**Driven linear slide module, 520 mm stroke**

**Who needs it**
- Builders of small handling gantries need a ready-made driven axis.
- We sell through dealers, who fit the customer's gearbox with hand tools. They will ask for other strokes later.
- First year: 300 units.

**Performance**
- Stroke 520 mm, payload 15 kg, centred, with its centre of mass up to 100 mm above the carriage.
- Thrust 350 N, rated speed 5 m/s.
- Repeatability ±0.1 mm.
- 20,000 km of travel. The guide is greased from outside, through M6 funnel nipples.
- A loaded carriage that overruns at 1 m/s is caught inside the axis.

**Size and mass**
- At most 1,050 mm long, 90 mm wide and 95 mm high, without gearbox.
- At most 9 kg.

**What it must fit**
- Gearbox on the side: square flange size 60, 50 mm spigot, four M5 on a 70 mm circle, smooth shaft 14 x 35 mm.
- Carriage top: eight M6 on a 48 x 48 mm grid, ten M4 on 30 x 30, six M5 at 57 x 38, with seats for 9, 7 and 8 mm centring sleeves.
- Base: M6 slot nuts (size 6, 30 mm series) in two rows 40 mm apart.
- Flanks: M5 nuts (size 6, 20 mm series) for switch holders.
- Motor, gearbox, switches and cables are the customer's.

**Environment**
- Dry assembly hall, 5 to 40 °C. Chips and dropped screws of 3 mm and up must not reach the guide.

**Cost and making**
- Works cost at most €900.
- We are a machining shop with an assembly bench. Tooling for the whole product: €10,000.
- Two fitters build it; no matched or shimmed parts.

# The design

**What 350 N and 5 m/s ask for**

I start with the drive. A ball screw of 20 mm lead would have to turn at 15,000 rpm for 5 m/s, so it is out. A linear motor manages the speed, but its magnets and scale would eat too much of €900. A toothed belt remains.

The carriage will weigh about 1.3 kg, so 16.3 kg moves at full payload. On a 520 mm stroke, 350 N brings that to √(350/16.3 × 0.52) = 3.3 m/s at mid-stroke and no more. To touch 5 m/s the axis must accelerate at 25/0.52 = 48 m/s², which leaves 350/48 - 1.3 = 6 kg of payload at most. The running gear is still sized for 5 m/s.

I tension the belt to 400 N a run. That is 50 N above the thrust, so the slack run stays taut as set. The worst pull, with the carriage close to the drive, is under 400 + 350 = 750 N, and a pulley then carries at most 750 + 400 = 1,150 N.

The payload's inertia acts 100 mm above the carriage and the belt pulls about 120 mm below that point. 350 N × 0.12 m = 42 N m, which the guide must take as pitching.

**Guide and belt in one beam**

A rail on top of the beam is easy to machine, but chips fall on it. With the pulley I need, it is also too tall: 53 mm over the belt, 24 of guide and 15 of plate make 92 mm, which leaves 3 mm of the 95 for floor and roof. So the rail goes inside, the upper belt run closes the slot above it, and the lower run returns through a tunnel below.

That stack fixes the pulley. Between the two runs lie 9.2 mm of beam under the rail, 24 of guide, 7.5 of saddle and a 6 mm belt clamp, with gaps of 0.9 and 0.6. A 32-tooth pulley of 5 mm pitch has a pitch diameter of 50.9 mm and just holds it; 30 teeth would take away 3.2 mm. One turn is 160 mm, so 5 m/s is 1,875 rpm and 350 N is 8.9 N m.

The belt is 25 mm wide in a 27 mm slot. Pushed fully to one side it leaves a 2 mm gap, under the 3 mm asked. Dust still gets in.

The guide is a bought size 15 rail with two ball blocks 82 mm apart. Pitching loads each with 42/0.082 = 510 N, plus 80 N of weight, against a rating of 11.4 kN.

The beam is an extrusion in 6063-T6, 65 x 69 mm and 740 long. It weighs about 3.1 kg; in steel it would use up the 9 kg alone. The die has yet to be quoted against the tooling money; all T-slots and screw ports come with it, and another stroke is another saw cut. Only the ends and the rail seat are milled. Twelve M4 screws pull the rail onto a steel nut strip in a channel below, so the beam needs no threads under the rail.

**Turning the pulley without play**

A keyed gearbox shaft has play, and at the belt's radius that play grows more than threefold. I use a keyless cone clamping set, 14 x 26 x 17, rated 50 N m against 8.9. It needs a shaft with a 26 mm bore, so the journals are 35 mm and the bearings 35 x 55 x 10. At 575 N each against 9.5 kN, their life is (9,500/575)³ million turns, or 720,000 km. The pulley is pressed onto the C45 shaft with 0.035 to 0.076 mm of interference; I estimate 35 N m of grip when warm, to be tested.

Shaft, pulley and bearings are pressed together at the bench, each against a shoulder, and slide into the housing from the flank opposite the gearbox. One circlip holds the unit. A wave spring behind it gives 100 N and takes up the tolerances, so nobody shims.

The customer's drive must give 8.9 N m plus drag at up to 1,875 rpm. Through a 3:1 gearbox that is 3.0 N m at 5,625 rpm before losses.

**One housing for both ends**

At 600 housings a year a casting die would swallow the tooling budget, so they are milled from 6061-T6 bar. Both ends use the same part: one program and one set of fixtures. The far end's unused pilot gets a sealing cap. Both bearing seats and the pilot are bored in one setting, so the gearbox lines up without adjustment.

The belt pulls the housing against the beam, with the resultant inside the end face. Only the buffers push it off, with up to 3.5 kN at 41 mm above the base. Tipping about its lower edge, that loads each of the two upper screws with about 2.8 kN, less than an M5's preload of some 6 kN. Four M5 screws low in the section are therefore enough, and two dowels place it. Red covers close the pulley pockets, and a small insert over each belt entry ends 0.5 mm above the belt to hold back chips.

**Holding and tensioning the belt**

Each belt end lies over eight grooves of a stainless clamp, about 94 N a tooth. The clamp hooks into an aluminium tensioner block, and an M4 x 55 screw draws the block into the carriage: 750 N on 8.8 mm² is 85 MPa, against a yield of at least 640. The swing from 50 to 750 N is ±40 MPa; rolled threads of this size endure about ±70. The screw's thread is in a stainless cross nut, which also dowels the carriage plate to the saddle. Each block moves 4 mm, so the two give 8 mm, more than one belt pitch. Two M5 set screws then lock each block.

The screw pulls 6.9 mm above the belt's cords, which tips the block. A foot on the saddle and the plate above it take that moment.

The saddle's neck rises through the slot into the carriage plate, 180 x 79 x 15 mm. The plate runs 1 mm clear of the beam, and its lips cover the beam's upper flanks. Grease runs from a nipple at each end through drilled ways and O-rings to one ball block.

**The ends of travel**

Five millimetres past the stroke, two noses on the saddle meet two polyurethane buffers. At 7 mm they push with 2 × 1.75 kN and have taken ½ × 3,500 × 0.007 = 12 J, the loaded carriage at 1.2 m/s, or at 1.1 m/s with the drive still pushing. The payload's inertia acts 144 mm above them, which puts up to 3.5 × 0.144/0.082 = 6.1 kN on a ball block, about half its rating. The nearest M4 rail screws share that pull, which is to be worked out against their preload and then tested. Then the saddle meets the housing, before plate or tensioner can.

A loaded carriage driven over the whole stroke without braking carries 350 × 0.52 = 182 J. At the same 3.5 kN, less the 350 N still pushing, that takes 58 mm of stroke, plus an absorber body at least as long: over 90 mm more at each end, and past 1,050 mm. I leave that to the controller's limits or to absorbers on the machine. But limits can fail, and such absorbers take 58 - 12 = 46 mm off the stroke at each end, so the machine also needs an interlocked guard that keeps people out and holds a load torn loose.

**Building and servicing it**

Nut strip and rail go in first, then the saddle on its blocks, then the housings with their buffers. The housing screws sit at the bottom of the pulley pockets, so they go in before the pulley units. The belt is threaded and clamped, the cross nuts and tension screws are set, and the plate goes on. After tensioning, the lock screws get 1 N m. Inserts, caps and covers close it.

The dealer slides the gearbox in and tightens the clamping set from the other flank, behind a sealing cap. To take a housing off, the belt must come out and then the pulley unit, which frees the upper screws.

**Check against the brief**

- Stroke 520 mm: met, with 5 mm free at each end.
- Payload 15 kg, 100 mm up: met by calculation, 590 N on the worse block against 11.4 kN.
- Thrust 350 N: to be tested, for the pulley's press fit and the belt in its clamps; clamping set, bearings and tension screws hold it by calculation.
- Speed 5 m/s: missed at full payload, which reaches 3.3 m/s on this stroke; to be tested with 5 kg, which takes 6.3 × 48 = 300 N and leaves 50 N for belt, pulleys and drag. With 15 kg it takes 16.3 × 48 = 780 N of thrust, and so a stronger belt and clamps, and 20 N m from the customer's motor and gearbox; I ask the buyer whether 5 m/s with 5 kg will do.
- Repeatability ±0.1 mm: to be tested.
- 20,000 km: to be tested, for the belt; by calculation the guide lasts (11.4/0.59)³ × 50 = 360,000 km, and the bearings twice that.
- Greasing from outside: met, one M6 funnel nipple for each block.
- Overrun at 1 m/s: to be tested; the buffers take the 8 J and the 2.5 J that the drive can add, with under 2 J in hand, but a ball block then pulls with about 5 kN on the nearest rail screws.
- Size: met, 914 x 79 x 85 mm.
- Mass: met, 7.9 kg.
- Gearbox, carriage, base and flank interfaces: met, with a 50 H7 pilot, M5 on 70 mm and 16.5 mm of shaft in the clamping set; all 24 carriage holes and their seats; base slots 40 mm apart; flank slots 6.2 mm wide.
- Chips of 3 mm: met, 2 mm gap at worst.
- 5 to 40 °C: not shown; in the cold the beam shrinks more than the belt's steel cords, and the loss of tension has to be worked out.
- Two fitters: not shown; the hours per axis are still to be set against 300 a year.
- Tooling €10,000: not costed; the beam's die is the only large tool.
- No matched or shimmed parts: met, through the wave springs and the tensioners' play.
- Works cost €900: not costed. The common housing, the extrusion and the bought guide serve it.

Limits that remain:
- The buffers do not stop a runaway at full speed; this stays open until the buyer agrees to the guard.
- The belt holds nothing without power, so upright use needs a motor brake. If the belt tears, that brake holds nothing either, so upright use also needs a catch on the machine that holds the carriage itself.
- The clamping set lies loose until a gearbox is fitted.
- Lock screws tightened beyond 1 N m bow the mounting face.
- The grease ways pass the mounting holes with walls of only 0.85 mm, so each is checked for leaks.
- The M5 and M6 holes go right through the plate, so a screw that is too long rubs on the beam.

The model that follows is still drawn for 350 N and has neither guard nor catch. Guard and catch belong to the customer's machine, so the assembly instructions packed with each axis must demand them, the catch for upright use only. I hold back the release for series until the buyer has answered on speed and guard, costs and open sums are done, and thrust, speed, overrun, repeatability and belt life have passed their tests.

design.py (build123d, millimetres) builds the pieces and their assembly, and ends with product, the parts list, where each made piece names the folder of its shop programs. Its other words: bodies: what moves as one, the first standing still; joins: how the copies of a body hold; joints: a tree, each at 0 in the pose drawn; flexible: thin and springy; stops: copies that meet at the end of a range; couples: gears, screws, belts and cables; order: each copy with the way it comes from, and how far; show: about six seconds of the product at work; in_place: wound, tied or threaded where it sits; carries: the load of its use; yearly: how many are made in a year; spec: the ratings, loads, sizes and flows of such a product; tools: tool points with their payload; tolerances: datums, sizes and fits that matter, by piece. Part 1 of 2:

FILE: design.py
"""Toothed-belt gantry axis, size 65, 520 mm stroke. x across, y along the travel, z up."""
import math

from build123d import *


# Travel
STROKE = 520
OVERRUN = 5  # from the end of the stroke to the buffer
CARRIAGE_AT = -50  # from mid-stroke
PAYLOAD_KG, THRUST, SPEED = 15, 350, 5000

# Screws: pitch, tap drill and clearance hole; head diameter, head height and key of ISO 4762
PITCH = {3: 0.5, 4: 0.7, 5: 0.8, 6: 1.0}
TAP_DRILL = {3: 2.5, 4: 3.3, 5: 4.2, 6: 5.0}
CLEAR = {3: 3.4, 4: 4.5, 5: 5.5}
CAP_HEAD = {3: (5.5, 3, 2.5), 4: (7, 4, 3), 5: (8.5, 5, 4)}
RUN_OUT = 3  # pitches of drilled hole under a blind thread
DRILL_POINT = 140
BREAK = 0.3  # edges and the mouths of fits

# Belt STD 5M (5 mm pitch, round teeth) and its flanged pulleys, with grooves to ISO 13050 S5M
BELT_W, BELT_PITCH = 25, 5
BELT_BACK, BELT_LAND = 0.96, 0.48  # outside and inside the pitch line
TOOTH = [(0.58, 1.91), (1.27, 1), (1.6, 0)]  # half a tooth: along the belt, below the land; its arcs as chords
TEETH = 32
FEED = TEETH * BELT_PITCH  # travel for one turn
PITCH_R = FEED / (2 * math.pi)
PULLEY_D, PULLEY_W, PULLEY_BORE, PULLEY_HUB_D, PULLEY_HUB_L = 49.96, 26, 36, 41, 1.5
GROOVE_W, GROOVE_DEPTH, GROOVE_FLANK_R, GROOVE_TIP_R, GROOVE_ROOT_R = 3.25, 1.77, 3.31, 0.55, 0.5  # the belt's teeth press on the floor and swell to the flanks
FLANGE_D, FLANGE_T, FLANGE_FLARE = 54, 1, 15
AXIS_Z = 40
BELT_TOP = AXIS_Z + PITCH_R + BELT_BACK

# Profile
WIDTH, PROFILE_H, PROFILE_L, PROFILE_EDGE = 65, 69, 740, 1
SLOT_W = 27
BAND_X, BAND_DEPTH, LINE_W, LINE_DEPTH = (18.5, 30), 0.4, 0.8, 0.9  # the sunk band on each wing and its two lines
WING_T, CHAMBER_W, CHAMBER_FLOOR, SKIN = 4.5, 46, 29.5, 3
BAY_Z = (37, 41)  # the flank thickens here behind the upper slot
# T-slots: mouth, lip, width behind it, depth of that width, whole depth
BASE_SLOT = (6.2, 3, 16.3, 5.5, 9.75)  # slot 6 of 30 mm profiles, for M6 slot nuts
SIDE_SLOT = (6.2, 1.8, 11, 4, 6.3)  # slot 6 of 20 mm profiles, for M5 drop-in and hammer nuts
BASE_SLOT_X, SIDE_SLOT_Z = 20, (18, 48)
TUNNEL_W, TUNNEL_Z = 28, (12, 17.8)  # way of the returning belt
SIDE_VOID = ((16.5, 12), (24, 26.5))
BASE_VOID = ((-3.5, 2.5), (3.5, 9.5))
VOID_R = 1.5
RAIL_Z, SEAT_RELIEF = 27, 0.5  # milled seat; the rail bears on its left edge
CHANNEL_W, CHANNEL_Z, CHANNEL_SLIT = 10.6, (20, 24.7), 5  # holds the nut strip
TIE_X, TIE_Z, TIE_L, TIE_THREAD = (8, 10.5), (7, 23.5), 25, 15  # M5 screws of the housings
DOWEL_D, DOWEL_L, DOWEL_X, DOWEL_Z, DOWEL_HOLE, DOWEL_PORT = 4, 16, 27.5, 61, 9, 3.4

# Profile rail 15 with two ball blocks
RAIL_L, RAIL_W, RAIL_H, RAIL_WAIST = 696, 15, 15, 11
RAIL_HOLES, RAIL_PITCH, RAIL_SINK_D, RAIL_SINK, RAIL_SCREW_L, RAIL_PLUG_T = 12, 60, 7.5, 5.3, 16, 1.1
GUIDE_H, BLOCK_GAP, BLOCK_W, BLOCK_L, BLOCK_STEEL, BLOCK_GRID, BLOCK_THREAD = 24, 4.3, 34, 61.4, 39.4, 26, 5
BLOCK_Y, BLOCK_SCREW_L = 41, 8
PORT_Y, PORT_D = 23, 7  # grease port with its adapter, on the block's inner end cap
STRIP_L, STRIP_W, STRIP_T = 690, 10, 4

# End housing; y runs outward from the face on the profile
HOUSING_L, HOUSING_H, HOUSING_EDGE = 82, 77, 1
AXIS_Y = 42.5
POCKET_W, POCKET_Z, POCKET_R, POCKET_FLOOR = 31, (8, 71.5), 8.5, 12
TIE_SINK_D = 9.5
WINDOW_W, WINDOW_R, WINDOW_DEPTH, WINDOW_Z = 30, 2.6, 12.5, ((12.2, 18), (62, 72))  # ways for the two runs of the belt
# Face for a square-flanged size 60 gearbox: pilot 50 H7, four M5 on 70, smooth 14 x 35 shaft; the near end is driven, from the right
PILOT_D, MOTOR_PCD, MOTOR_THREAD, GEARBOX_SHAFT_D = 50, 70, 10, 14
SEAT_LEAD = 0.5
DOWEL_SLOT = 5  # one dowel locates, the other only clocks
ENTRY_W, ENTRY_L, ENTRY_R = 12, 20, 3.5  # pockets in the underside, from which nuts slide into the base slots
# Two buffers at each end take 12 J, the loaded carriage at 1.2 m/s, before the saddle meets the housing
BUFFER_D, BUFFER_L, BUFFER_GIVE, BUFFER_STUD, BUFFER_X, BUFFER_Z = 15, 20, 7, 10, 13, 41

# Pulley unit: shaft, pulley and two bearings 6907 are pressed together on the bench, and slide into the housing's H7 bore
# from the flank opposite the gearbox. A wave spring holds the unit against one circlip DIN 472; z points to the gearbox
BEARING_BORE, BEARING_D, BEARING_W, INNER_RING_D, OUTER_RING_BORE, BALL_D = 35, 55, 10, 41.5, 48.5, 5.5
PULLEY_X = PULLEY_W / 2 + FLANGE_T
BEARING_X = PULLEY_X + PULLEY_HUB_L
STACK_X = BEARING_X + BEARING_W
WAVE_D, WAVE_BORE, WAVE_T, WAVE_H, WAVE_FREE = 54.3, 47, 0.7, 2, 4
SEAT_DEPTH = WIDTH / 2 + STACK_X + WAVE_H  # to the shoulder behind the pilot
BORE_CLIP_T, BORE_GROOVE_D, BORE_GROOVE_W = 2, 58, 2.15
JOURNAL_D, PULLEY_SEAT_D = 35.01, 36.07  # k5; u6, on which the warmed pulley is pressed home against the collar
SHAFT_L, COLLAR_D, SHAFT_LEAD = 52, 40, 0.5
RELIEF_DEPTH, RELIEF_W = 0.3, 1.5  # run-outs of the grinding wheel
IDLER_SHAFT_BORE, DRIVE_SHAFT_BORE = 25, 18
CONE_D, CONE_L, CONE_PCD, CONE_SLIT = 26, 17, 20, 1  # the clamping set in its H8 bore; its screws are reached through the shaft, behind the sealing cap
CONE_GRIP = 0.04  # drawn up, its outer cone swells the bore by this much
CAP_W, CAP_T = 4, 1.2  # sealing caps

# End cover and stop insert
COVER_W, COVER_H, COVER_T, COVER_BEVEL, COVER_CORNER, COVER_Z = 61, 74, 5, 3.5, 0.8, 37.3
COVER_SCREWS, COVER_SCREW_L = (45.5, 58), 8
M3_SINK_D, M3_SINK, COVER_THREAD, INSERT_THREAD = 6, 3.2, 7.5, 8.5
INSERT_W, INSERT_L, INSERT_H, INSERT_PLAY = 46, 12, HOUSING_H - PROFILE_H, 0.3
INSERT_SCREWS, INSERT_SCREW_L, INSERT_R, INSERT_EDGE = 38.4, 16, 2.6, 0.5
WIPER_W, WIPER_H, WIPER_R = 26.5, 2.1, 1.5  # the insert's lip ends 0.5 over the belt, and stops the chips that ride on it

# Carriage plate; z = 0 is its underside
PLATE_L, PLATE_W, PLATE_T, PLATE_Z = 180, 79, 15, 70
LIP_T, LIP_H, PLATE_BEVEL, PLATE_EDGE = 6, 13, 3.5, 0.5
# Mounting grids: thread, H7 seat for a centring sleeve and its depth, pitch across and along, rows
GRIDS = [(6, 9, 2.1, 48, 48, 4), (5, 8, 2.1, 57, 38, 3), (4, 7, 1.6, 30, 30, 5)]
PLATE_SCREW_X, PLATE_SCREW_Y, PLATE_SCREW_L = 9.5, (13.5, 42.5), 12
M4_SINK_D, M4_SINK = 8, 4.6
BLIND_THREAD = 7.6  # the M4 grid is blind, beside the neck's pocket
RECESS_W, RECESS_H, RECESS_R = 24, 6.7, 2.6
NECK_IN, NECK_PLAY, NECK_POCKET_R = 5.5, 0.15, 3.5  # the saddle's neck reaches up into the plate
LOCK_Y, LOCK_Z, LOCK_L, LOCK_WAY = (54.5, 84.5), 3.7, 10, 16  # two M5 set screws lock each tensioner against its recess's wall
NIPPLE_X, NIPPLE_Z, NIPPLE_SINK_D, NIPPLE_SINK = 19, 7.5, 11.5, 1.5  # funnel nipple DIN 3405 A, M6, for a pointed nozzle
NIPPLE_STUD, NIPPLE_THREAD, NIPPLE_DRILL = 6.5, 10, 14.6
DUCT_D, DUCT_Y, DUCT_PAST, PLUG_L, PLUG_THREAD = 2, BLOCK_Y - PORT_Y, 1, 5, 6  # grease ways
DUCT_WIDE, DUCT_FINE_L = TAP_DRILL[3], 18  # the cross ways are stepped: only their last stretch is fine
DUCT_FIRST_D, DUCT_FIRST_L = 2.3, 46.5  # so are the long ones, between the mounting holes
ORING_BORE, ORING_CORD, ORING_SEAT_D, ORING_SEAT = 3, 1, 5.2, 0.8

# Saddle; z = 0 lies on the ball blocks. Its ends are the hard stops
SADDLE_Z = RAIL_Z + GUIDE_H
SADDLE_L = PROFILE_L - STROKE - 2 * (OVERRUN + BUFFER_GIVE)
SADDLE_W, SADDLE_T, SADDLE_H = 40, 7.5, PLATE_Z + NECK_IN - SADDLE_Z
NECK_W, NECK_L, NECK_THREAD = 24.8, 93, 9
LEDGE_L, LEDGE_H = 116, 3  # the blocks' locating edge
NOSE_Y = (PROFILE_L - STROKE) / 2 - OVERRUN - BUFFER_L  # two noses at each end straddle the rail and meet the buffers
NOSE_L, NOSE_H, NOSE_GAP = 11, 16, 17
BLOCK_SCREW_SEAT = 3.5

# Belt tensioner with its toothed clamp; y = 0 is its outer face
TENSIONER_W, TENSIONER_H, TENSIONER_L, TENSIONER_OUT, TENSIONER_EDGE = 23.5, 10.2, 45, 4, 0.5
TENSIONER_Y = PLATE_L / 2 + TENSIONER_OUT
TENSION_Z, TENSION_SCREW_L, TENSION_SINK_D, TENSION_SINK = 72.4, 55, 7.4, 4  # as drawn it can be set 2.5 mm in and 1.5 out; 400 N a run
FOOT_W, FOOT_PLAY = 5, 0.15  # the tensioner slides under the plate with its foot on the saddle; the clamp hangs clear, however thick the belt
FOOT_H = PLATE_Z + RECESS_H - SADDLE_Z - SADDLE_T - TENSIONER_H - FOOT_PLAY
CLAMP_T, CLAMP_TEETH, CLAMP_FIRST, CLAMP_FRONT = 6, 8, 4, 0.7  # the clamp begins behind the face, so that its first ridge fits between two teeth
CLAMP_GROOVE_R, CLAMP_GROOVE_DEPTH = 1.5, 1.9
CLAMP_SQUEEZE = 0.1  # its ridges press this far into the belt
CLAMP_Z = BELT_TOP - BELT_BACK - BELT_LAND + CLAMP_SQUEEZE
JAW_L, HOOK_H = 41.5, 2  # behind the belt's end the clamp's heel hooks into the tensioner, on both sides of the foot
REBATE_H, NOTCH_W, HOOK_R = 2.5, 11, 2.1  # the hooks never bottom in their rebates; the notch between them passes the foot
HEEL_TOP = BELT_TOP + HOOK_H - CLAMP_Z
CLAMP_SCREW_X, CLAMP_SCREW_L, CLAMP_SINK = 7.5, 12, 5  # two M3 pass through the belt amid the teeth: they squeeze it and hold it sideways
BELT_HOLE_D, BELT_END_PLAY = 3.2, 0.5
CLAMP_GROOVES = [-CLAMP_FIRST - k * BELT_PITCH for k in range(CLAMP_TEETH)]
CLAMP_SCREWS = [(s * CLAMP_SCREW_X, CLAMP_GROOVES[3] - BELT_PITCH / 2) for s in (-1, 1)]  # behind the fourth tooth
REBATE = (TENSIONER_W / 2, 2 * (TENSIONER_L - JAW_L))
REBATES = [(s * (FOOT_W + REBATE[0]) / 2, -TENSIONER_L) for s in (-1, 1)]
NOTCH_L = TENSIONER_L - JAW_L + BELT_END_PLAY
NUT_D, NUT_HOLE, NUT_L, NUT_Y, NUT_DOWN, NUT_UP = 7.96, 8, 12.5, 39.5, 8.5, 4.3  # cross nut
NUT_Z = PLATE_Z + NECK_IN - NUT_DOWN
WAY_W, WAY_H, WAY_END = 5, 5.6, 32.5  # groove for the tension screw

# Places that follow from the sizes
SIDES = (-1, 1)
CENTRES = PROFILE_L + 2 * AXIS_Y
TRAVEL = [side * (STROKE / 2 + OVERRUN) - CARRIAGE_AT for side in SIDES]
RAIL_SCREWS = [(0, (k - (RAIL_HOLES - 1) / 2) * RAIL_PITCH) for k in range(RAIL_HOLES)]
TIES = [(s * x, z) for x, z in zip(TIE_X, TIE_Z) for s in SIDES]
BUFFERS = [(s * BUFFER_X, BUFFER_Z) for s in SIDES]
DOWELS = [(s * DOWEL_X, DOWEL_Z) for s in SIDES]
COVER_HOLES = [(s * COVER_SCREWS[0] / 2, t * COVER_SCREWS[1] / 2) for s in SIDES for t in SIDES]
INSERT_HOLES = [(s * INSERT_SCREWS / 2, 0) for s in SIDES]
INSERT_Z = PROFILE_H + INSERT_H / 2
PLATE_SCREWS = [(s * PLATE_SCREW_X, t * y) for s in SIDES for t in SIDES for y in PLATE_SCREW_Y]
BLOCK_HOLES = [(s * BLOCK_GRID / 2, t * BLOCK_GRID / 2) for s in SIDES for t in SIDES]
BLOCK_SCREWS = [(x, end * BLOCK_Y + y) for end in SIDES for x, y in BLOCK_HOLES]
CROSS_NUTS = [(0, end * NUT_Y) for end in SIDES]
RECESS_X = (TENSIONER_W - RECESS_W) / 2  # the wall on the nipple's side is the tensioner's seat
NECK_POCKET = (NECK_W + 2 * NECK_PLAY, NECK_L + 2 * NECK_POCKET_R)
DUCTS = [(0, end * DUCT_Y) for end in SIDES]
DUCT_ALONG, DUCT_ACROSS = PLATE_L / 2 - DUCT_Y + DUCT_PAST, PLATE_W / 2 + DUCT_PAST

UP = (Align.CENTER, Align.CENTER, Align.MIN)
DOWN = (Align.CENTER, Align.CENTER, Align.MAX)


def facing_y(y, side):
    """A face across the travel that looks toward side; its first axis is x, its second z (or -z, looking toward +y)."""
    return Plane(origin=(0, y, 0), x_dir=(1, 0, 0), z_dir=(0, side, 0))


def on_y(y, side, points):
    """Places (x, z) on such a face, for holes that run into it."""
    return [facing_y(y, side).location * Pos(x, -side * z) for x, z in points]


def bored(*steps, point=False):
    """The room of a hole from z = 0 down, in steps of (diameter, depth); point: it ends in the drill's cone."""
    outline, top = [(0, 0)], 0
    for d, depth in steps:
        outline += [(d / 2, -top), (d / 2, -depth)]
        top = depth
    tip = steps[-1][0] / 2 / math.tan(math.radians(DRILL_POINT / 2)) if point else 0
    with BuildPart() as room:
        with BuildSketch(Plane.XZ):
            Polygon(*outline, (0, -top - tip), align=None)
        revolve(axis=Axis.Z)
    return room.part


def tapped(m, depth):
    """The room of a blind thread with its run-out."""
    return bored((m, depth), (TAP_DRILL[m], depth + RUN_OUT * PITCH[m]), point=True)


def mouth(d, size=BREAK):
    """The lead-in chamfer of a hole at z = 0."""
    with BuildPart() as room:
        Cone(d / 2, d / 2 + size, size, align=DOWN)
    return room.part


def t_slot(gap, lip, wide, side, deep):
    """Outline of a T-slot: (across, depth)."""
    half = [(gap / 2, 0), (gap / 2, lip), (wide / 2, lip), (wide / 2, side), (wide / 2 - deep + side, deep)]
    return [(-u, v) for u, v in half] + half[::-1]


def profile_section(seat_stock=0.0):
    """The extruded section, in x and z. The die leaves seat_stock on the rail's seat."""
    half, top, inner = WIDTH / 2, PROFILE_H, CHAMBER_W / 2
    band_in, band_out = BAND_X
    outside = [
        *[(BASE_SLOT_X + u, v) for u, v in t_slot(*BASE_SLOT)], (half - PROFILE_EDGE, 0), (half, PROFILE_EDGE),
        *[(half - v, z + u) for z in SIDE_SLOT_Z for u, v in t_slot(*SIDE_SLOT)], (half, top - PROFILE_EDGE), (half - PROFILE_EDGE, top),
        (band_out, top), (band_out - LINE_W / 2, top - LINE_DEPTH), (band_out - LINE_W, top - BAND_DEPTH),
        (band_in + LINE_W, top - BAND_DEPTH), (band_in + LINE_W / 2, top - LINE_DEPTH), (band_in, top),
        (SLOT_W / 2, top), (SLOT_W / 2, top - WING_T), (inner - VOID_R, top - WING_T), (inner, top - WING_T - VOID_R),
        (inner, BAY_Z[1] + VOID_R), (half - SKIN, BAY_Z[0]), (half - SKIN, CHAMBER_FLOOR + VOID_R), (half - SKIN - VOID_R, CHAMBER_FLOOR)]

    def seat(edge):
        return [(edge - seat_stock, CHAMBER_FLOOR), (edge - seat_stock, RAIL_Z + seat_stock), (CHANNEL_SLIT / 2, RAIL_Z + seat_stock),
                (CHANNEL_SLIT / 2, CHANNEL_Z[1]), (CHANNEL_W / 2, CHANNEL_Z[1]), (CHANNEL_W / 2, CHANNEL_Z[0])]

    right = outside + seat(RAIL_W / 2 + SEAT_RELIEF)
    left = [(-x, z) for x, z in outside + seat(RAIL_W / 2)]
    mirrored = [(-x, z) for x, z in SIDE_VOID]
    tunnel = ((-TUNNEL_W / 2, TUNNEL_Z[0]), (TUNNEL_W / 2, TUNNEL_Z[1]))
    with BuildSketch() as section:
        Polygon(*right, *left[::-1], align=None)
        for (x0, z0), (x1, z1) in (tunnel, BASE_VOID, SIDE_VOID, mirrored):
            with Locations(((x0 + x1) / 2, (z0 + z1) / 2)):
                RectangleRounded(abs(x1 - x0), z1 - z0, VOID_R, mode=Mode.SUBTRACT)
        with Locations(*TIES):
            Circle(TAP_DRILL[5] / 2, mode=Mode.SUBTRACT)  # screw ports
        with Locations(*DOWELS):
            Circle(DOWEL_PORT / 2, mode=Mode.SUBTRACT)
    return section.sketch


def make_profile():
    section = profile_section()
    thread, seat = bored((5, TIE_THREAD)), bored((DOWEL_D, DOWEL_HOLE))
    with BuildPart() as profile:
        with BuildSketch(Plane.XZ):
            add(section)
        extrude(amount=PROFILE_L / 2, both=True)
        for end in SIDES:
            with Locations(*on_y(end * PROFILE_L / 2, end, TIES)):
                add(thread, mode=Mode.SUBTRACT)
            with Locations(*on_y(end * PROFILE_L / 2, end, DOWELS)):
                add(seat, mode=Mode.SUBTRACT)
    return profile.part


def make_nut_strip():
    with BuildPart() as strip:
        Box(STRIP_W, STRIP_L, STRIP_T, align=DOWN)
        with Locations(*RAIL_SCREWS):
            Hole(4 / 2)  # M4
    return strip.part


def make_end_housing():
    m3, m3_long, m5 = tapped(3, COVER_THREAD), tapped(3, INSERT_THREAD), tapped(5, MOTOR_THREAD)
    dowel, dowel_lead = bored((DOWEL_D, DOWEL_HOLE), point=True), mouth(DOWEL_D)
    seats, seat_lead, pilot_lead = bored((BEARING_D, SEAT_DEPTH), (PILOT_D, WIDTH)), mouth(BEARING_D, SEAT_LEAD), mouth(PILOT_D, SEAT_LEAD)
    service_side, motor_side = (Plane(origin=(side * WIDTH / 2, AXIS_Y, AXIS_Z), x_dir=(0, 1, 0), z_dir=(side, 0, 0)) for side in (1, -1))
    with BuildPart() as housing:
        Box(WIDTH, HOUSING_L, HOUSING_H, align=(Align.CENTER, Align.MIN, Align.MIN))
        chamfer(housing.edges().filter_by(Axis.X), HOUSING_EDGE)
        flanks = housing.faces().sort_by(Axis.X)
        chamfer(flanks[0].edges() + flanks[-1].edges(), HOUSING_EDGE)
        with BuildSketch(Plane.XZ):  # notch for the stop insert
            with Locations((0, HOUSING_H)):
                RectangleRounded(INSERT_W + 2 * INSERT_PLAY, 2 * INSERT_H, INSERT_R)
                with Locations(*[(s * (INSERT_W / 2 + INSERT_PLAY), 0) for s in SIDES]):  # its broken edges
                    RegularPolygon(INSERT_EDGE, 4)
        extrude(amount=-INSERT_L, mode=Mode.SUBTRACT)
        with BuildSketch():  # entries of the base slots
            with Locations(*[(s * BASE_SLOT_X, 0) for s in SIDES]):
                RectangleRounded(ENTRY_W, 2 * ENTRY_L, ENTRY_R)
        extrude(amount=BASE_SLOT[-1], mode=Mode.SUBTRACT)
        with BuildSketch(Plane.XZ.offset(-HOUSING_L)):  # pulley pocket, with ways for the lower screws
            with Locations((0, sum(POCKET_Z) / 2)):
                RectangleRounded(POCKET_W, POCKET_Z[1] - POCKET_Z[0], POCKET_R)
            with Locations(*TIES[:2]):
                Circle(TIE_SINK_D / 2)
        extrude(amount=HOUSING_L - POCKET_FLOOR, mode=Mode.SUBTRACT)
        chamfer(housing.faces().sort_by(Axis.Y)[-1].inner_wires()[0].edges(), BREAK)
        with BuildSketch(Plane.XZ):  # through the pocket's floor: belt, screws and the buffers' M4
            for low, high in WINDOW_Z:
                with Locations((0, (low + high) / 2)):
                    RectangleRounded(WINDOW_W, high - low, WINDOW_R)
            with Locations(*TIES):
                Circle(CLEAR[5] / 2)
            with Locations(*BUFFERS):
                Circle(4 / 2)
        extrude(amount=-WINDOW_DEPTH, mode=Mode.SUBTRACT)
        with BuildSketch(Plane.XZ):
            with Locations(DOWELS[1]):
                SlotOverall(DOWEL_SLOT, DOWEL_D)
        extrude(amount=-DOWEL_HOLE, mode=Mode.SUBTRACT)
        chamfer(housing.faces().sort_by(Axis.Y)[0].inner_wires().sort_by(Axis.X)[-1].edges(), BREAK)
        with Locations(*on_y(0, -1, DOWELS[:1])):
            add(dowel, mode=Mode.SUBTRACT)
            add(dowel_lead, mode=Mode.SUBTRACT)
        with Locations(*on_y(INSERT_L, -1, [(x, INSERT_Z) for x, _ in INSERT_HOLES])):
            add(m3_long, mode=Mode.SUBTRACT)
        with Locations(*on_y(HOUSING_L, 1, [(x, COVER_Z + z) for x, z in COVER_HOLES])):
            add(m3, mode=Mode.SUBTRACT)
        with Locations(service_side):  # both bearing seats and the pilot in one line, and the circlip's groove
            add(seats, mode=Mode.SUBTRACT)
            add(seat_lead, mode=Mode.SUBTRACT)
            with Locations((0, 0, STACK_X + BORE_CLIP_T - WIDTH / 2)):
                Cylinder(BORE_GROOVE_D / 2, BORE_GROOVE_W, align=DOWN, mode=Mode.SUBTRACT)
        with Locations(motor_side):
            add(pilot_lead, mode=Mode.SUBTRACT)
            with PolarLocations(MOTOR_PCD / 2, 4, 45):
                add(m5, mode=Mode.SUBTRACT)
    return housing.part


def make_end_cover():
    with BuildPart() as cover:
        Box(COVER_W, COVER_H, COVER_T, align=UP)
        chamfer(cover.edges().group_by(Axis.Z)[-1], COVER_BEVEL)
        with BuildSketch():  # broken corners
            with GridLocations(COVER_W, COVER_H, 2, 2):
                RegularPolygon(COVER_CORNER, 4)
        extrude(amount=COVER_T, mode=Mode.SUBTRACT)
        with Locations(*[(x, y, COVER_T) for x, y in COVER_HOLES]):
            CounterBoreHole(CLEAR[3] / 2, M3_SINK_D / 2, M3_SINK)
    return cover.part


def make_stop_insert():
    with BuildPart() as insert:
        with BuildSketch() as outline:
            Rectangle(INSERT_W, INSERT_H)
            fillet(outline.vertices().group_by(Axis.Y)[0], INSERT_R)
            chamfer(outline.vertices().group_by(Axis.Y)[-1], INSERT_EDGE)
            with Locations((0, -INSERT_H / 2)):  # lip over the belt
                Rectangle(WIPER_W, WIPER_H, align=(Align.CENTER, Align.MAX))
            fillet(outline.vertices().group_by(Axis.Y)[1].sort_by(Axis.X)[1:3], WIPER_R)
        extrude(amount=INSERT_L)
        chamfer(insert.edges().group_by(Axis.Z)[-1].sort_by(Axis.Y)[-1], BREAK)
        with Locations(*[(x, y, INSERT_L) for x, y in INSERT_HOLES]):
            CounterBoreHole(CLEAR[3] / 2, M3_SINK_D / 2, M3_SINK)
    return insert.part


def plate_outline():
    """The carriage plate's section, in x and z."""
    half, lip = PLATE_W / 2, PLATE_W / 2 - LIP_T
    right = [(lip, 0), (lip, -LIP_H), (half - PLATE_BEVEL, -LIP_H), (half, PLATE_BEVEL - LIP_H), (half, PLATE_T - PLATE_BEVEL), (half - PLATE_BEVEL, PLATE_T)]
    return right + [(-x, z) for x, z in right[::-1]]


def make_carriage_plate():
    nipple = bored((NIPPLE_SINK_D, NIPPLE_SINK), (6, NIPPLE_THREAD), (TAP_DRILL[6], NIPPLE_DRILL), point=True)
    along = bored((DUCT_FIRST_D, DUCT_FIRST_L), (DUCT_D, DUCT_ALONG), point=True)
    across = bored((3, PLUG_THREAD), (DUCT_WIDE, DUCT_ACROSS - DUCT_FINE_L), (DUCT_D, DUCT_ACROSS), point=True)
    down, nut = bored((DUCT_D, NIPPLE_Z - NECK_IN), point=True), bored((NUT_HOLE, NUT_UP))
    lock = bored((CLEAR[5], LOCK_WAY), (5, (PLATE_W - TENSIONER_W) / 2))
    nipple_lead, nut_lead = mouth(NIPPLE_SINK_D), mouth(NUT_HOLE)
    grid_holes = [(bored((seat, depth)), mouth(seat), tapped(m, BLIND_THREAD) if m == 4 else bored((m, PLATE_T))) for m, seat, depth, *_ in GRIDS]
    with BuildPart() as plate:
        with BuildSketch(Plane.XZ):
            Polygon(*plate_outline(), align=None)
        extrude(amount=PLATE_L / 2, both=True)
        ends = plate.faces().sort_by(Axis.Y)
        chamfer(ends[0].edges() + ends[-1].edges(), PLATE_EDGE)
        for (*_, pitch_x, pitch_y, rows), rooms in zip(GRIDS, grid_holes):
            with Locations((0, 0, PLATE_T)):
                with GridLocations(pitch_x, pitch_y, 2, rows):
                    for room in rooms:
                        add(room, mode=Mode.SUBTRACT)
        with Locations(*[(x, y, PLATE_T) for x, y in PLATE_SCREWS]):
            CounterBoreHole(CLEAR[4] / 2, M4_SINK_D / 2, M4_SINK, PLATE_T)
        with BuildSketch():  # pocket for the saddle's neck
            RectangleRounded(*NECK_POCKET, NECK_POCKET_R)
        extrude(amount=NECK_IN, mode=Mode.SUBTRACT)
        with BuildSketch():  # recesses for the belt tensioners
            with Locations(*[(end * RECESS_X, end * PLATE_L / 2) for end in SIDES]):
                RectangleRounded(RECESS_W, PLATE_L - NECK_L, RECESS_R)
        extrude(amount=RECESS_H, mode=Mode.SUBTRACT)
        on_neck = Plane(origin=(0, 0, NECK_IN), x_dir=(1, 0, 0), z_dir=(0, 0, -1))
        with Locations(*[Pos(x, y) * on_neck.location for x, y in CROSS_NUTS]):
            add(nut, mode=Mode.SUBTRACT)
            add(nut_lead, mode=Mode.SUBTRACT)
        with Locations(*[Pos(x, y) * on_neck.location for x, y in DUCTS]):
            add(down, mode=Mode.SUBTRACT)
        for end in SIDES:  # each nipple feeds one ball block
            with Locations(*on_y(end * PLATE_L / 2, end, [(end * NIPPLE_X, NIPPLE_Z)])):
                add(nipple, mode=Mode.SUBTRACT)
                add(nipple_lead, mode=Mode.SUBTRACT)
                add(along, mode=Mode.SUBTRACT)
            with Locations(Plane(origin=(end * PLATE_W / 2, end * DUCT_Y, NIPPLE_Z), z_dir=(end, 0, 0))):
                add(across, mode=Mode.SUBTRACT)
            with Locations(*[Plane(origin=(-end * PLATE_W / 2, end * y, LOCK_Z), z_dir=(-end, 0, 0)) for y in LOCK_Y]):
                add(lock, mode=Mode.SUBTRACT)
    return plate.part


def make_saddle():
    thread = tapped(4, NECK_THREAD)
    nut, nut_lead = bored((NUT_HOLE, NUT_DOWN)), mouth(NUT_HOLE)
    with BuildPart() as saddle:
        Box(SADDLE_W, SADDLE_L, SADDLE_T, align=UP)
        Box(NECK_W, NECK_L, SADDLE_H, align=UP)
        with GridLocations((SADDLE_W + NOSE_GAP) / 2, 2 * NOSE_Y - NOSE_L, 2, 2):
            Box((SADDLE_W - NOSE_GAP) / 2, NOSE_L, NOSE_H, align=DOWN)
        with Locations((-(SADDLE_W + BLOCK_W) / 4, 0, 0)):  # locating edge of the blocks
            Box((SADDLE_W - BLOCK_W) / 2, LEDGE_L, LEDGE_H, align=DOWN)
        with Locations(*[(x, y, SADDLE_H) for x, y in BLOCK_SCREWS]):
            CounterBoreHole(CLEAR[4] / 2, M4_SINK_D / 2, SADDLE_H - BLOCK_SCREW_SEAT, SADDLE_H)
        with Locations(*[(x, y, SADDLE_H) for x, y in PLATE_SCREWS]):
            add(thread, mode=Mode.SUBTRACT)
        with Locations(*[(x, y, SADDLE_H) for x, y in CROSS_NUTS]):
            add(nut, mode=Mode.SUBTRACT)
            add(nut_lead, mode=Mode.SUBTRACT)
        with BuildSketch(Plane.XY.offset(SADDLE_H)):  # ways for the tension screws
            with Locations(*[(0, end * NECK_L / 2) for end in SIDES]):
                SlotCenterToCenter(NECK_L - 2 * WAY_END, WAY_W, rotation=90)
        extrude(amount=-WAY_H, mode=Mode.SUBTRACT)
        with Locations(*[(x, y, SADDLE_H) for x, y in DUCTS]):
            CounterBoreHole(DUCT_WIDE / 2, ORING_SEAT_D / 2, ORING_SEAT, SADDLE_H)
    return saddle.part


def make_belt_tensioner():
    with BuildPart() as block:
        Box(TENSIONER_W, TENSIONER_L, TENSIONER_H, align=(Align.CENTER, Align.MAX, Align.MIN))
        fillet(block.edges().filter_by(Axis.Z).group_by(Axis.Y)[0], RECESS_R)
        chamfer(block.edges().group_by(Axis.Z)[-1], TENSIONER_EDGE)
        with Locations((0, -JAW_L, 0)):  # foot
            Box(FOOT_W, TENSIONER_L - JAW_L, FOOT_H, align=(Align.CENTER, Align.MAX, Align.MAX))
        with BuildSketch():  # rebates for the clamp's hooks
            with Locations(*REBATES):
                RectangleRounded(*REBATE, HOOK_R)
        extrude(amount=REBATE_H, mode=Mode.SUBTRACT)
        with Locations(*[(x, y, TENSIONER_H) for x, y in CLAMP_SCREWS]):
            CounterBoreHole(CLEAR[3] / 2, M3_SINK_D / 2, CLAMP_SINK)
        with Locations(*on_y(0, 1, [(0, TENSION_Z - BELT_TOP)])):
            CounterBoreHole(CLEAR[4] / 2, TENSION_SINK_D / 2, TENSION_SINK)
    return block.part


def make_belt_clamp():
    last = CLAMP_GROOVES[-1] + CLAMP_GROOVE_R  # the last groove runs on to the heel
    with BuildPart() as clamp:
        with BuildSketch(Plane.YZ) as side:
            Polygon((-CLAMP_FRONT, 0), (-JAW_L, 0), (-JAW_L, HEEL_TOP), (-TENSIONER_L, HEEL_TOP), (-TENSIONER_L, -CLAMP_T), (-CLAMP_FRONT, -CLAMP_T), align=None)
            with Locations(*[(y, 0) for y in CLAMP_GROOVES[:-1]]):
                SlotOverall(2 * CLAMP_GROOVE_DEPTH, 2 * CLAMP_GROOVE_R, rotation=90, mode=Mode.SUBTRACT)
            with Locations(((last - JAW_L) / 2, 0)):
                RectangleRounded(last + JAW_L, 2 * CLAMP_GROOVE_DEPTH, CLAMP_GROOVE_R, mode=Mode.SUBTRACT)
            chamfer([v for v in side.vertices() if abs(v.Y) < 0.01 and v.X > 1 - JAW_L], BREAK)  # the ridges clear the roots of the belt's teeth
        extrude(amount=BELT_W / 2, both=True)
        with BuildSketch():  # notch for the tensioner's foot
            with Locations((0, -TENSIONER_L)):
                RectangleRounded(NOTCH_W, 2 * NOTCH_L, HOOK_R)
        extrude(amount=CLAMP_T, both=True, mode=Mode.SUBTRACT)
        with Locations(*CLAMP_SCREWS):
            CounterBoreHole(3 / 2, CLEAR[3] / 2, CLAMP_GROOVE_DEPTH)  # M3
    return clamp.part


def make_cross_nut():  # steel thread of the tension screw, and dowel between saddle and plate
    with BuildPart() as nut:
        Cylinder(NUT_D / 2, NUT_L, align=UP)
        chamfer(nut.edges().filter_by(GeomType.CIRCLE), SHAFT_LEAD)
        with Locations(*on_y(0, 1, [(0, TENSION_Z - NUT_Z)])):
            Hole(4 / 2)  # M4
    return nut.part


def shaft(*bores):
    """A hollow pulley shaft; bores: (diameter, the z where it ends), from the service side to the gearbox side."""
    end, journal, seat, collar, c = SHAFT_L / 2, JOURNAL_D / 2, PULLEY_SEAT_D / 2, COLLAR_D / 2, SHAFT_LEAD
    room = bored(*[(d, end + z) for d, z in bores])
    leads = mouth(bores[0][0], c), mouth(bores[-1][0], c)
    with BuildPart() as hollow:
        with BuildSketch(Plane.XZ):
            Polygon((0, -end), (journal - c, -end), (journal, c - end), (journal, -PULLEY_X), (seat - c, -PULLEY_X), (seat, c - PULLEY_X), (seat, PULLEY_X),
                    (collar, PULLEY_X), (collar, BEARING_X), (journal, BEARING_X), (journal, end - c), (journal - c, end), (0, end), align=None)
            with Locations((journal, -PULLEY_X - RELIEF_W / 2), (seat, PULLEY_X - RELIEF_W / 2), (journal, BEARING_X + RELIEF_W / 2)):
                Rectangle(2 * RELIEF_DEPTH, RELIEF_W, mode=Mode.SUBTRACT)
        revolve(axis=Axis.Z)
        with Locations(Pos(Z=-end) * Rot(X=180)):
            add(room, mode=Mode.SUBTRACT)
            add(leads[0], mode=Mode.SUBTRACT)
        with Locations((0, 0, end)):
            add(leads[1], mode=Mode.SUBTRACT)
    return hollow.part


def make_drive_shaft():
    return shaft((CONE_D, PULLEY_X), (DRIVE_SHAFT_BORE, SHAFT_L / 2))


def make_idler_shaft():
    return shaft((IDLER_SHAFT_BORE, SHAFT_L / 2))


# Bought parts


def rail_bar(length, play):
    """The rail's section, grown by play, drawn along y."""
    w, n, h = RAIL_W / 2 + play, RAIL_WAIST / 2 + play, RAIL_H
    right = [(w, -play), (w, h * 0.45), (n, h * 0.58), (n, h * 0.68), (w, h * 0.8), (w, h * 0.95 + play), (w - h * 0.05, h + play)]
    with BuildPart() as bar:
        with BuildSketch(Plane.XZ):
            Polygon(*right, *[(-x, z) for x, z in right[::-1]], align=None)
        extrude(amount=length / 2, both=True)
    return bar.part


def make_pulley():  # its two dished flanges are staked on as sold, and drawn as one with it
    root, rim, half = PULLEY_D / 2 - GROOVE_DEPTH, FLANGE_D / 2, PULLEY_W / 2
    flare, lead = (rim - PULLEY_D / 2) * math.tan(math.radians(FLANGE_FLARE)), mouth(PULLEY_BORE)
    with BuildSketch() as groove:  # each flank is an arc about the pitch line at the groove's other edge
        with Locations((PITCH_R, GROOVE_W / 2)):
            Circle(GROOVE_FLANK_R)
        with Locations((PITCH_R, -GROOVE_W / 2)):
            Circle(GROOVE_FLANK_R, mode=Mode.INTERSECT)
        Circle(root, mode=Mode.SUBTRACT)
    with BuildPart() as wheel:
        with BuildSketch() as teeth:
            Circle(PULLEY_D / 2)
            with PolarLocations(0, TEETH, 180 / TEETH):
                add(groove.sketch, mode=Mode.SUBTRACT)
            for radius, size in ((PULLEY_D / 2, GROOVE_TIP_R), (root, GROOVE_ROOT_R)):
                fillet([v for v in teeth.vertices() if abs(math.hypot(v.X, v.Y) - radius) < 0.01 and abs(v.Y) > 0.01], size)
        extrude(amount=half, both=True)
        with BuildSketch(Plane.XZ):
            Polygon((0, half), (PULLEY_D / 2 + 0.02, half), (rim, half + flare), (rim, PULLEY_X + flare), (PULLEY_D / 2, PULLEY_X), (0, PULLEY_X), align=None)
            mirror(about=Plane.XZ)
        revolve(axis=Axis.Z)
        with Locations((0, 0, -PULLEY_X)):
            Cylinder(PULLEY_HUB_D / 2, PULLEY_HUB_L, align=DOWN)
        Hole(PULLEY_BORE / 2)
        with Locations((0, 0, PULLEY_X)):
            add(lead, mode=Mode.SUBTRACT)
    return wheel.part


def make_clamping_set():  # four M3 draw two slit cones over each other, against the gearbox shaft and the bore; drawn as one
    head, height, key = CAP_HEAD[3]
    with BuildPart() as cones:
        Cylinder((CONE_D + CONE_GRIP) / 2, CONE_L, align=UP)
        chamfer(cones.edges().filter_by(GeomType.CIRCLE), SHAFT_LEAD)
        Hole(GEARBOX_SHAFT_D / 2)
        Box(CONE_D, CONE_SLIT, CONE_L, align=(Align.MIN, Align.CENTER, Align.MIN), mode=Mode.SUBTRACT)
        with BuildSketch():
            with PolarLocations(CONE_PCD / 2, 4, 45):
                Circle(head / 2)
                RegularPolygon(key / 2, 6, major_radius=False, mode=Mode.SUBTRACT)
        extrude(amount=-height)
    return cones.part


def make_rail():
    bar = rail_bar(RAIL_L, 0)
    with BuildPart() as rail:
        add(bar)
        with Locations(*[(x, y, RAIL_H) for x, y in RAIL_SCREWS]):
            CounterBoreHole(CLEAR[4] / 2, RAIL_SINK_D / 2, RAIL_SINK)
    return rail.part


def make_ball_block():
    track, height = rail_bar(BLOCK_L, 0.05), GUIDE_H - BLOCK_GAP
    with BuildPart() as block:
        with Locations((0, 0, BLOCK_GAP)):
            Box(BLOCK_W, BLOCK_STEEL, height, align=UP)
            chamfer(block.edges().filter_by(Axis.Y).group_by(Axis.Z)[-1], 0.5)
            Box(BLOCK_W - 1, BLOCK_L - 3, height - 1, align=UP)  # ball returns
            Box(BLOCK_W - 2, BLOCK_L, height - 2, align=UP)  # end seals
        add(track, mode=Mode.SUBTRACT)
        with Locations(*[(x, y, GUIDE_H) for x, y in BLOCK_HOLES]):
            Hole(4 / 2, BLOCK_THREAD)
        with Locations((0, -PORT_Y, GUIDE_H)):  # grease port down to the ball track, with its O-ring's seat
            Cylinder(PORT_D / 2, 2, align=DOWN)
            CounterBoreHole(DUCT_D / 2, ORING_SEAT_D / 2, ORING_SEAT, GUIDE_H - RAIL_H)
    return block.part


def belt_point(s, h):
    """(y, z) from the pulleys' level, s along the pitch line from the top of the near pulley and h outside it."""
    r, wrap = PITCH_R + h, FEED / 2
    side, s = (1, s) if s < CENTRES + wrap else (-1, s - CENTRES - wrap)
    turn = max(s - CENTRES, 0) / PITCH_R
    return side * (min(s, CENTRES) - CENTRES / 2 + r * math.sin(turn)), side * r * math.cos(turn)


def make_belt():
    loop, back, half = 2 * CENTRES + FEED, PITCH_R + BELT_BACK, CENTRES / 2
    tooth = [(side * u, -BELT_LAND - depth) for side in SIDES for u, depth in TOOTH[::side]]
    inside = [belt_point((k + 0.5) * BELT_PITCH + u, h) for k in range(round(loop / BELT_PITCH)) for u, h in tooth]
    with BuildPart() as belt:
        with BuildSketch(Plane.YZ):
            SlotCenterToCenter(2 * half, 2 * back)
            Polygon(*inside[::-1], align=None, mode=Mode.SUBTRACT)
        extrude(amount=BELT_W / 2, both=True)
        with Locations((0, CARRIAGE_AT, PITCH_R)):  # its two ends, each cut behind a tooth
            Box(BELT_W, 2 * (TENSIONER_Y - JAW_L + BELT_END_PLAY), BELT_PITCH, mode=Mode.SUBTRACT)
        with Locations(*[(x, CARRIAGE_AT + end * (TENSIONER_Y + y), PITCH_R) for end in SIDES for x, y in CLAMP_SCREWS]):  # punched for the clamp screws
            Cylinder(BELT_HOLE_D / 2, 2 * BELT_PITCH, mode=Mode.SUBTRACT)
    return belt.part


def make_inner_ring():
    with BuildPart() as ring:
        Cylinder(INNER_RING_D / 2, BEARING_W, align=UP)
        Hole(BEARING_BORE / 2)
        with Locations((0, 0, BEARING_W / 2)):  # raceway
            Torus((BEARING_BORE + BEARING_D) / 4, BALL_D / 2 + 0.03, mode=Mode.SUBTRACT)
    return ring.part


def make_outer_ring():  # balls, cage and both seals are one with it
    with BuildPart() as ring:
        Cylinder(BEARING_D / 2, BEARING_W, align=UP)
        Hole(INNER_RING_D / 2 + 0.05)
        with Locations((0, 0, BEARING_W / 2)):
            Torus((BEARING_BORE + BEARING_D) / 4, BALL_D / 2)
        with Locations((0, 0, 0), (0, 0, BEARING_W)):
            Cylinder(OUTER_RING_BORE / 2, 2 * BREAK, mode=Mode.SUBTRACT)
    return ring.part


def make_bore_circlip():
    outer, width, lug, gap, eye = BORE_GROOVE_D / 2, 5, 6.8, 8.5, 2.5
    with BuildPart() as ring:
        with BuildSketch():
            Circle(outer)
            with Locations((0, -0.2 * width)):
                Circle(outer - 0.8 * width, mode=Mode.SUBTRACT)
            with Locations((0, -outer)):
                Rectangle(gap + 4 * eye, 2 * lug)
            Circle(outer, mode=Mode.INTERSECT)
            Rectangle(gap, 2 * outer, align=(Align.CENTER, Align.MAX), mode=Mode.SUBTRACT)
            with Locations(*[(s * (gap / 2 + eye), lug - eye - outer) for s in SIDES]):
                Circle(eye / 2, mode=Mode.SUBTRACT)
        extrude(amount=BORE_CLIP_T)
    return ring.part


def make_wave_spring():  # three waves, at its working height
    wave, turns = (WAVE_H - WAVE_T) / 2, [math.radians(a) for a in range(0, 360, 10)]
    rims = [Edge.make_spline([(d / 2 * math.cos(a), d / 2 * math.sin(a), wave + wave * math.cos(3 * a)) for a in turns], periodic=True) for d in (WAVE_BORE, WAVE_D)]
    with BuildPart() as spring:
        extrude(Face.make_surface_from_curves(*rims), amount=WAVE_T, dir=(0, 0, 1))
    return spring.part


def make_sealing_cap(d):
    with BuildPart() as cap:
        Cylinder(d / 2, CAP_W, align=DOWN)
        chamfer(cap.edges().filter_by(GeomType.CIRCLE), BREAK)
        with Locations((0, 0, -CAP_T)):
            Cylinder(d / 2 - 2 * CAP_T, CAP_W, align=DOWN, mode=Mode.SUBTRACT)
    return cap.part


def make_buffer():
    with BuildPart() as buffer:
        Cylinder(BUFFER_D / 2, BUFFER_L, align=UP)
        fillet(buffer.edges().group_by(Axis.Z)[-1], 1.5)
        Cylinder(4 / 2, BUFFER_STUD, align=DOWN)
    return buffer.part


def make_grease_nipple():  # DIN 3405 A, M6
    with BuildPart() as nipple:
        Cylinder(6 / 2, NIPPLE_STUD, align=DOWN)
        chamfer(nipple.edges().group_by(Axis.Z)[0], 0.6)
        with BuildSketch():
            RegularPolygon(7 / 2, 6, major_radius=False)
        extrude(amount=3)
        with Locations((0, 0, 3)):
            Cone(1, 2.75, 1.2, align=DOWN, mode=Mode.SUBTRACT)  # the funnel
            with Locations((0, 0, -1.7)):
                Sphere(1)  # the ball that closes it
        with Locations((0, 0, -NIPPLE_STUD)):
            Cylinder(DUCT_D / 2, NIPPLE_STUD, align=UP, mode=Mode.SUBTRACT)
    return nipple.part


def make_o_ring():
    with BuildPart() as ring:
        Torus((ORING_BORE + ORING_CORD) / 2, ORING_CORD / 2)
    return ring.part


def make_rail_plug():
    with BuildPart() as plug:
        Cylinder(RAIL_SINK_D / 2, RAIL_PLUG_T, align=DOWN)
    return plug.part


def make_dowel():
    with BuildPart() as pin:
        Cylinder(DOWEL_D / 2, DOWEL_L, align=UP)
        chamfer(pin.edges().filter_by(GeomType.CIRCLE), 0.4)
    return pin.part


def make_cap_screw(m, length):  # ISO 4762
    head, height, key = CAP_HEAD[m]
    with BuildPart() as screw:
        Cylinder(head / 2, height, align=UP)
        chamfer(screw.edges().group_by(Axis.Z)[-1], height / 10)
        Cylinder(m / 2, length, align=DOWN)
        chamfer(screw.edges().group_by(Axis.Z)[0], m * 0.12)
        with BuildSketch(Plane.XY.offset(height)):
            RegularPolygon(key / 2, 6, major_radius=False)
        extrude(amount=-height * 0.55, mode=Mode.SUBTRACT)
    return screw.part


def make_set_screw(m, length):  # ISO 4026
    with BuildPart() as screw:
        Cylinder(m / 2, length, align=DOWN)
        chamfer(screw.edges().group_by(Axis.Z)[0], m * 0.12)
        with BuildSketch():
            RegularPolygon(m / 4, 6, major_radius=False)
        extrude(amount=-length * 0.4, mode=Mode.SUBTRACT)
    return screw.part

if __name__ == "__main__":
    TURNS = (Rot(Z=180), Rot(Z=0))  # toward the near (drive) end and the far (idler) end
    ENDS = [turn * Pos(Y=PROFILE_L / 2) for turn in TURNS]
    AXES = [end * Plane(origin=(0, AXIS_Y, AXIS_Z), x_dir=(0, 0, 1), z_dir=(-1, 0, 0)).location for end in ENDS]  # toward each housing's motor face
    FLANKS = [axis * flip for axis in AXES for flip in (Rot(X=0), Rot(X=180))]  # motor side and service side, of the drive and of the idler
    CARRIAGE = Pos(Y=CARRIAGE_AT)
    HALVES = [CARRIAGE * turn for turn in TURNS]
    OUTWARD, INWARD = Rot(X=-90), Rot(X=90)
    COVERS = [end * Pos(0, HOUSING_L, COVER_Z) * OUTWARD for end in ENDS]
    INSERTS = [end * Pos(0, INSERT_L, INSERT_Z) * INWARD for end in ENDS]

    housing, cover, insert, tensioner, clamp = make_end_housing(), make_end_cover(), make_stop_insert(), make_belt_tensioner(), make_belt_clamp()
    cross_nut, pulley, block, inner_ring, outer_ring = make_cross_nut(), make_pulley(), make_ball_block(), make_inner_ring(), make_outer_ring()
    bore_clip, wave_spring, cap, buffer, nipple = make_bore_circlip(), make_wave_spring(), make_sealing_cap(BEARING_D), make_buffer(), make_grease_nipple()
    o_ring, rail_plug, dowel, tension_screw = make_o_ring(), make_rail_plug(), make_dowel(), make_cap_screw(4, TENSION_SCREW_L)
    rail_screw, block_screw, plate_screw = make_cap_screw(4, RAIL_SCREW_L), make_cap_screw(4, BLOCK_SCREW_L), make_cap_screw(4, PLATE_SCREW_L)
    cover_screw, insert_screw, clamp_screw = make_cap_screw(3, COVER_SCREW_L), make_cap_screw(3, INSERT_SCREW_L), make_cap_screw(3, CLAMP_SCREW_L)
    housing_screw, duct_plug, lock_screw = make_cap_screw(5, TIE_L), make_set_screw(3, PLUG_L), make_set_screw(5, LOCK_L)

    assembly = Compound(children=[
        Pos() * make_profile(),  # Profile-1
        Pos(Z=CHANNEL_Z[1]) * make_nut_strip(),  # Nut strip-1
        Pos(Z=RAIL_Z) * make_rail(),  # Guide rail-1
        *[Pos(x, y, RAIL_Z + RAIL_H - RAIL_SINK) * rail_screw for x, y in RAIL_SCREWS],  # Rail screw
        *[Pos(x, y, RAIL_Z + RAIL_H) * rail_plug for x, y in RAIL_SCREWS],  # Rail plug
        *[end * housing for end in ENDS],  # End housing
        *[end * Pos(x, -DOWEL_L / 2, z) * OUTWARD * dowel for end in ENDS for x, z in DOWELS],  # Dowel
        *[end * Pos(x, POCKET_FLOOR, z) * OUTWARD * housing_screw for end in ENDS for x, z in TIES],  # Housing screw
        *[end * Pos(x, 0, z) * INWARD * buffer for end in ENDS for x, z in BUFFERS],  # Buffer
        *[place * cover for place in COVERS],  # End cover
        *[place * Pos(x, y, COVER_T - M3_SINK) * cover_screw for place in COVERS for x, y in COVER_HOLES],  # Cover screw
        *[place * insert for place in INSERTS],  # Stop insert
        *[place * Pos(x, y, INSERT_L - M3_SINK) * insert_screw for place in INSERTS for x, y in INSERT_HOLES],  # Insert screw
        AXES[0] * make_drive_shaft(),  # Drive shaft-1
        AXES[0] * pulley,  # Drive pulley-1
        AXES[0] * Pos(Z=PULLEY_X - CONE_L) * make_clamping_set(),  # Clamping set-1
        AXES[1] * make_idler_shaft(),  # Idler shaft-1
        AXES[1] * pulley,  # Idler pulley-1
        *[flank * Pos(Z=BEARING_X) * inner_ring for flank in FLANKS],  # Bearing inner ring
        *[flank * Pos(Z=BEARING_X) * outer_ring for flank in FLANKS],  # Bearing outer ring
        *[flank * Pos(Z=STACK_X) * wave_spring for flank in FLANKS[::2]],  # Wave spring
        *[flank * Pos(Z=STACK_X) * bore_clip for flank in FLANKS[1::2]],  # Bore circlip
        *[flank * Pos(Z=WIDTH / 2) * cap for flank in FLANKS[1::2]],  # Sealing cap
        FLANKS[2] * Pos(Z=WIDTH / 2) * make_sealing_cap(PILOT_D),  # Pilot cap-1
        Pos(Z=AXIS_Z) * make_belt(),  # Toothed belt-1
        *[half * Pos(0, BLOCK_Y, RAIL_Z) * block for half in HALVES],  # Ball block
        CARRIAGE * Pos(Z=SADDLE_Z) * make_saddle(),  # Saddle-1
        *[CARRIAGE * Pos(x, y, SADDLE_Z + BLOCK_SCREW_SEAT) * block_screw for x, y in BLOCK_SCREWS],  # Block screw
        *[CARRIAGE * Pos(x, y, z - ORING_SEAT / 2) * o_ring for z in (SADDLE_Z, SADDLE_Z + SADDLE_H) for x, y in DUCTS],  # O-ring
        *[half * Pos(0, NUT_Y, NUT_Z) * cross_nut for half in HALVES],  # Cross nut
        *[half * Pos(0, TENSIONER_Y, CLAMP_Z) * clamp for half in HALVES],  # Belt clamp
        *[half * Pos(0, TENSIONER_Y, BELT_TOP) * tensioner for half in HALVES],  # Belt tensioner
        *[half * Pos(x, TENSIONER_Y + y, BELT_TOP + TENSIONER_H - CLAMP_SINK) * clamp_screw for half in HALVES for x, y in CLAMP_SCREWS],  # Clamp screw
        *[half * Pos(0, TENSIONER_Y - TENSION_SINK, TENSION_Z) * OUTWARD * tension_screw for half in HALVES],  # Tension screw
        CARRIAGE * Pos(Z=PLATE_Z) * make_carriage_plate(),  # Carriage plate-1
        *[CARRIAGE * Pos(x, y, PLATE_Z + PLATE_T - M4_SINK) * plate_screw for x, y in PLATE_SCREWS],  # Plate screw
        *[half * Pos(NIPPLE_X, PLATE_L / 2 - NIPPLE_SINK, PLATE_Z + NIPPLE_Z) * OUTWARD * nipple for half in HALVES],  # Grease nipple
        *[half * Pos(PLATE_W / 2, DUCT_Y, PLATE_Z + NIPPLE_Z) * Rot(Y=90) * duct_plug for half in HALVES],  # Duct plug
        *[half * Pos(-TENSIONER_W / 2 - LOCK_L, y, PLATE_Z + LOCK_Z) * Rot(Y=-90) * lock_screw for half in HALVES for y in LOCK_Y],  # Lock screw
    ])


def copies(name, *numbers):
    """Names of copies: the given numbers, or all up to one number."""
    return [f"{name}-{n}" for n in (numbers if len(numbers) > 1 else range(1, numbers[0] + 1))]


def put(names, way, travel):
    return {"put": names if isinstance(names, list) else [names], "from": way, "travel": travel}


def pulley_steps(kind, n, motor_side, service_side):
    """The pulley unit is pressed together on the bench, each part against a shoulder, and slides into its housing."""
    first, second = ([f"Bearing inner ring-{k}", f"Bearing outer ring-{k}"] for k in (2 * n - 1, 2 * n))
    return [
        put(f"Wave spring-{n}", service_side, 65),
        {"group": f"{kind} unit", "steps": [
            {"put": [f"{kind} shaft-1"]}, put(f"{kind} pulley-1", service_side, 45), put(first, motor_side, 15), put(second, service_side, 15),
            *([put("Clamping set-1", service_side, 45)] if kind == "Drive" else [])]},
        put(f"@{kind} unit", service_side, 65),
        put(f"Bore circlip-{n}", service_side, 12)]


ABOVE, NEAR, FAR, LEFT, RIGHT = [0, 0, 1], [0, -1, 0], [0, 1, 0], [-1, 0, 0], [1, 0, 0]
ALUMINIUM, STAINLESS = "aluminium 6061-T6", "stainless steel 303"
CLEAR_ANODISED, BLACK_ANODISED, RED_ANODISED = "#dfe2e4 anodised aluminium", "#25282d anodised aluminium", "#c0282f anodised aluminium"
PULLEY = {"bought": f"timing pulley S5M (STD 5M), {TEETH} teeth, {BELT_W} mm belt, two flanges, bore {PULLEY_BORE} H7", "material": "aluminium 6061", "finish": "aluminium", "grams": 72}
BEARING = {"bought": f"deep groove ball bearing 6907-2RS C3, {BEARING_BORE} x {BEARING_D} x {BEARING_W}, 9.5 kN", "material": "bearing steel", "finish": "ground steel"}
SHAFT_FITS = {"general": "ISO 2768-mK", "datums": [[JOURNAL_D / 2, 0, STACK_X - RELIEF_W], [COLLAR_D / 2 - 1, 0, BEARING_X]],
              "features": [*[{"at": [JOURNAL_D / 2, 0, side * (BEARING_X + STACK_X) / 2], "size": [-0.008, 0.003], "ra": 0.8} for side in SIDES],
                           {"at": [PULLEY_SEAT_D / 2, 0, 0], "size": [-0.01, 0.006], "position": 0.02}]}

# The axis is sold bare: motor, gearbox, brake, encoder, switches and their cables belong to the machine that it goes into.
product = {
    "name": "Toothed-belt gantry axis, size 65, 520 mm stroke",
    "yearly": 300,
    "pieces": {
        "Profile": {"folder": "profile", "material": "aluminium 6063-T6", "finish": CLEAR_ANODISED},
        "Nut strip": {"folder": "nut_strip", "material": "mild steel S235", "finish": "zinc steel"},
        "End housing": {"folder": "end_housing", "material": ALUMINIUM, "finish": BLACK_ANODISED},
        "End cover": {"folder": "end_cover", "material": ALUMINIUM, "finish": RED_ANODISED},
        "Stop insert": {"folder": "stop_insert", "material": ALUMINIUM, "finish": RED_ANODISED},
        "Carriage plate": {"folder": "carriage_plate", "material": ALUMINIUM, "finish": CLEAR_ANODISED},
        "Saddle": {"folder": "saddle", "material": ALUMINIUM, "finish": "aluminium"},
        "Belt tensioner": {"folder": "belt_tensioner", "material": ALUMINIUM, "finish": BLACK_ANODISED},
        "Belt clamp": {"folder": "belt_clamp", "material": STAINLESS, "finish": "stainless steel"},
        "Cross nut": {"folder": "cross_nut", "material": STAINLESS, "finish": "stainless steel"},
        "Drive shaft": {"folder": "drive_shaft", "material": "steel C45", "finish": "blackened steel"},
        "Idler shaft": {"folder": "idler_shaft", "material": "steel C45", "finish": "blackened steel"},
        "Guide rail": {"bought": f"profile rail 15, {RAIL_L} long", "material": "bearing steel", "finish": "ground steel", "grams": 1010},
        "Ball block": {"bought": "ball carriage for profile rail 15, slim, 24 high, top grease port, 11.4 kN", "material": "bearing steel", "finish": "ground steel", "grams": 150,
                       "threads": [{"male": False, "d": 4, "pitch": PITCH[4], "from": [x, y, GUIDE_H], "to": [x, y, GUIDE_H - BLOCK_THREAD]} for x, y in BLOCK_HOLES]},
        "Rail plug": {"bought": "hole cap C4 for profile rail 15", "material": "acetal (POM)", "finish": "green plastic", "grams": 0.1},  # sold 7.65 across; drawn as pressed in
        "Toothed belt": {"bought": "timing belt STD 5M, 5 mm pitch, 25 wide, open, polyurethane with steel cords, 341 teeth", "material": "rubber", "finish": "#33383d rubber",
                         "grams": 200, "flexible": True},
        "Drive pulley": PULLEY,
        "Idler pulley": PULLEY,
        "Clamping set": {"bought": f"keyless cone clamping set {GEARBOX_SHAFT_D} x {CONE_D} x {CONE_L}, self-centring, four M3, 50 N m", "material": "steel", "finish": "steel", "grams": 52},
        "Bearing inner ring": {**BEARING, "grams": 27},
        "Bearing outer ring": {**BEARING, "grams": 48},
        "Wave spring": {"bought": f"wave spring washer for bearing 6907, {WAVE_D} x {WAVE_BORE} x {WAVE_T}, free height {WAVE_FREE}, 100 N at {WAVE_H}", "material": "spring steel",
                        "finish": "bright steel", "grams": 3.2, "flexible": True},
        "Bore circlip": {"bought": "bore circlip DIN 472 55 x 2, groove 58 x 2.15", "material": "spring steel", "finish": "blackened spring steel", "grams": 10},
        "Sealing cap": {"bought": "sealing cap 55 x 4, NBR on a steel cup", "material": "rubber NBR", "finish": "black rubber", "grams": 12},  # sold 0.2 over; drawn as pressed in
        "Pilot cap": {"bought": "sealing cap 50 x 4, NBR on a steel cup", "material": "rubber NBR", "finish": "black rubber", "grams": 10},
        "Buffer": {"bought": f"stop buffer with stud {BUFFER_D} x {BUFFER_L}, M4 x {BUFFER_STUD}, polyurethane 90 Shore A, 1.75 kN at {BUFFER_GIVE} mm", "material": "polyurethane rubber",
                   "finish": "black rubber", "grams": 6, "threads": [{"male": True, "d": 4, "pitch": PITCH[4], "from": [0, 0, 0], "to": [0, 0, -BUFFER_STUD]}]},
        "Grease nipple": {"bought": "funnel grease nipple M6, DIN 3405 A, straight", "material": "zinc steel", "finish": "zinc steel", "grams": 2,
                          "threads": [{"male": True, "d": 6, "pitch": PITCH[6], "from": [0, 0, -NIPPLE_STUD], "to": [0, 0, 0]}]},
        "O-ring": {"bought": f"ORING {ORING_BORE}x{ORING_CORD}", "material": "rubber NBR"},
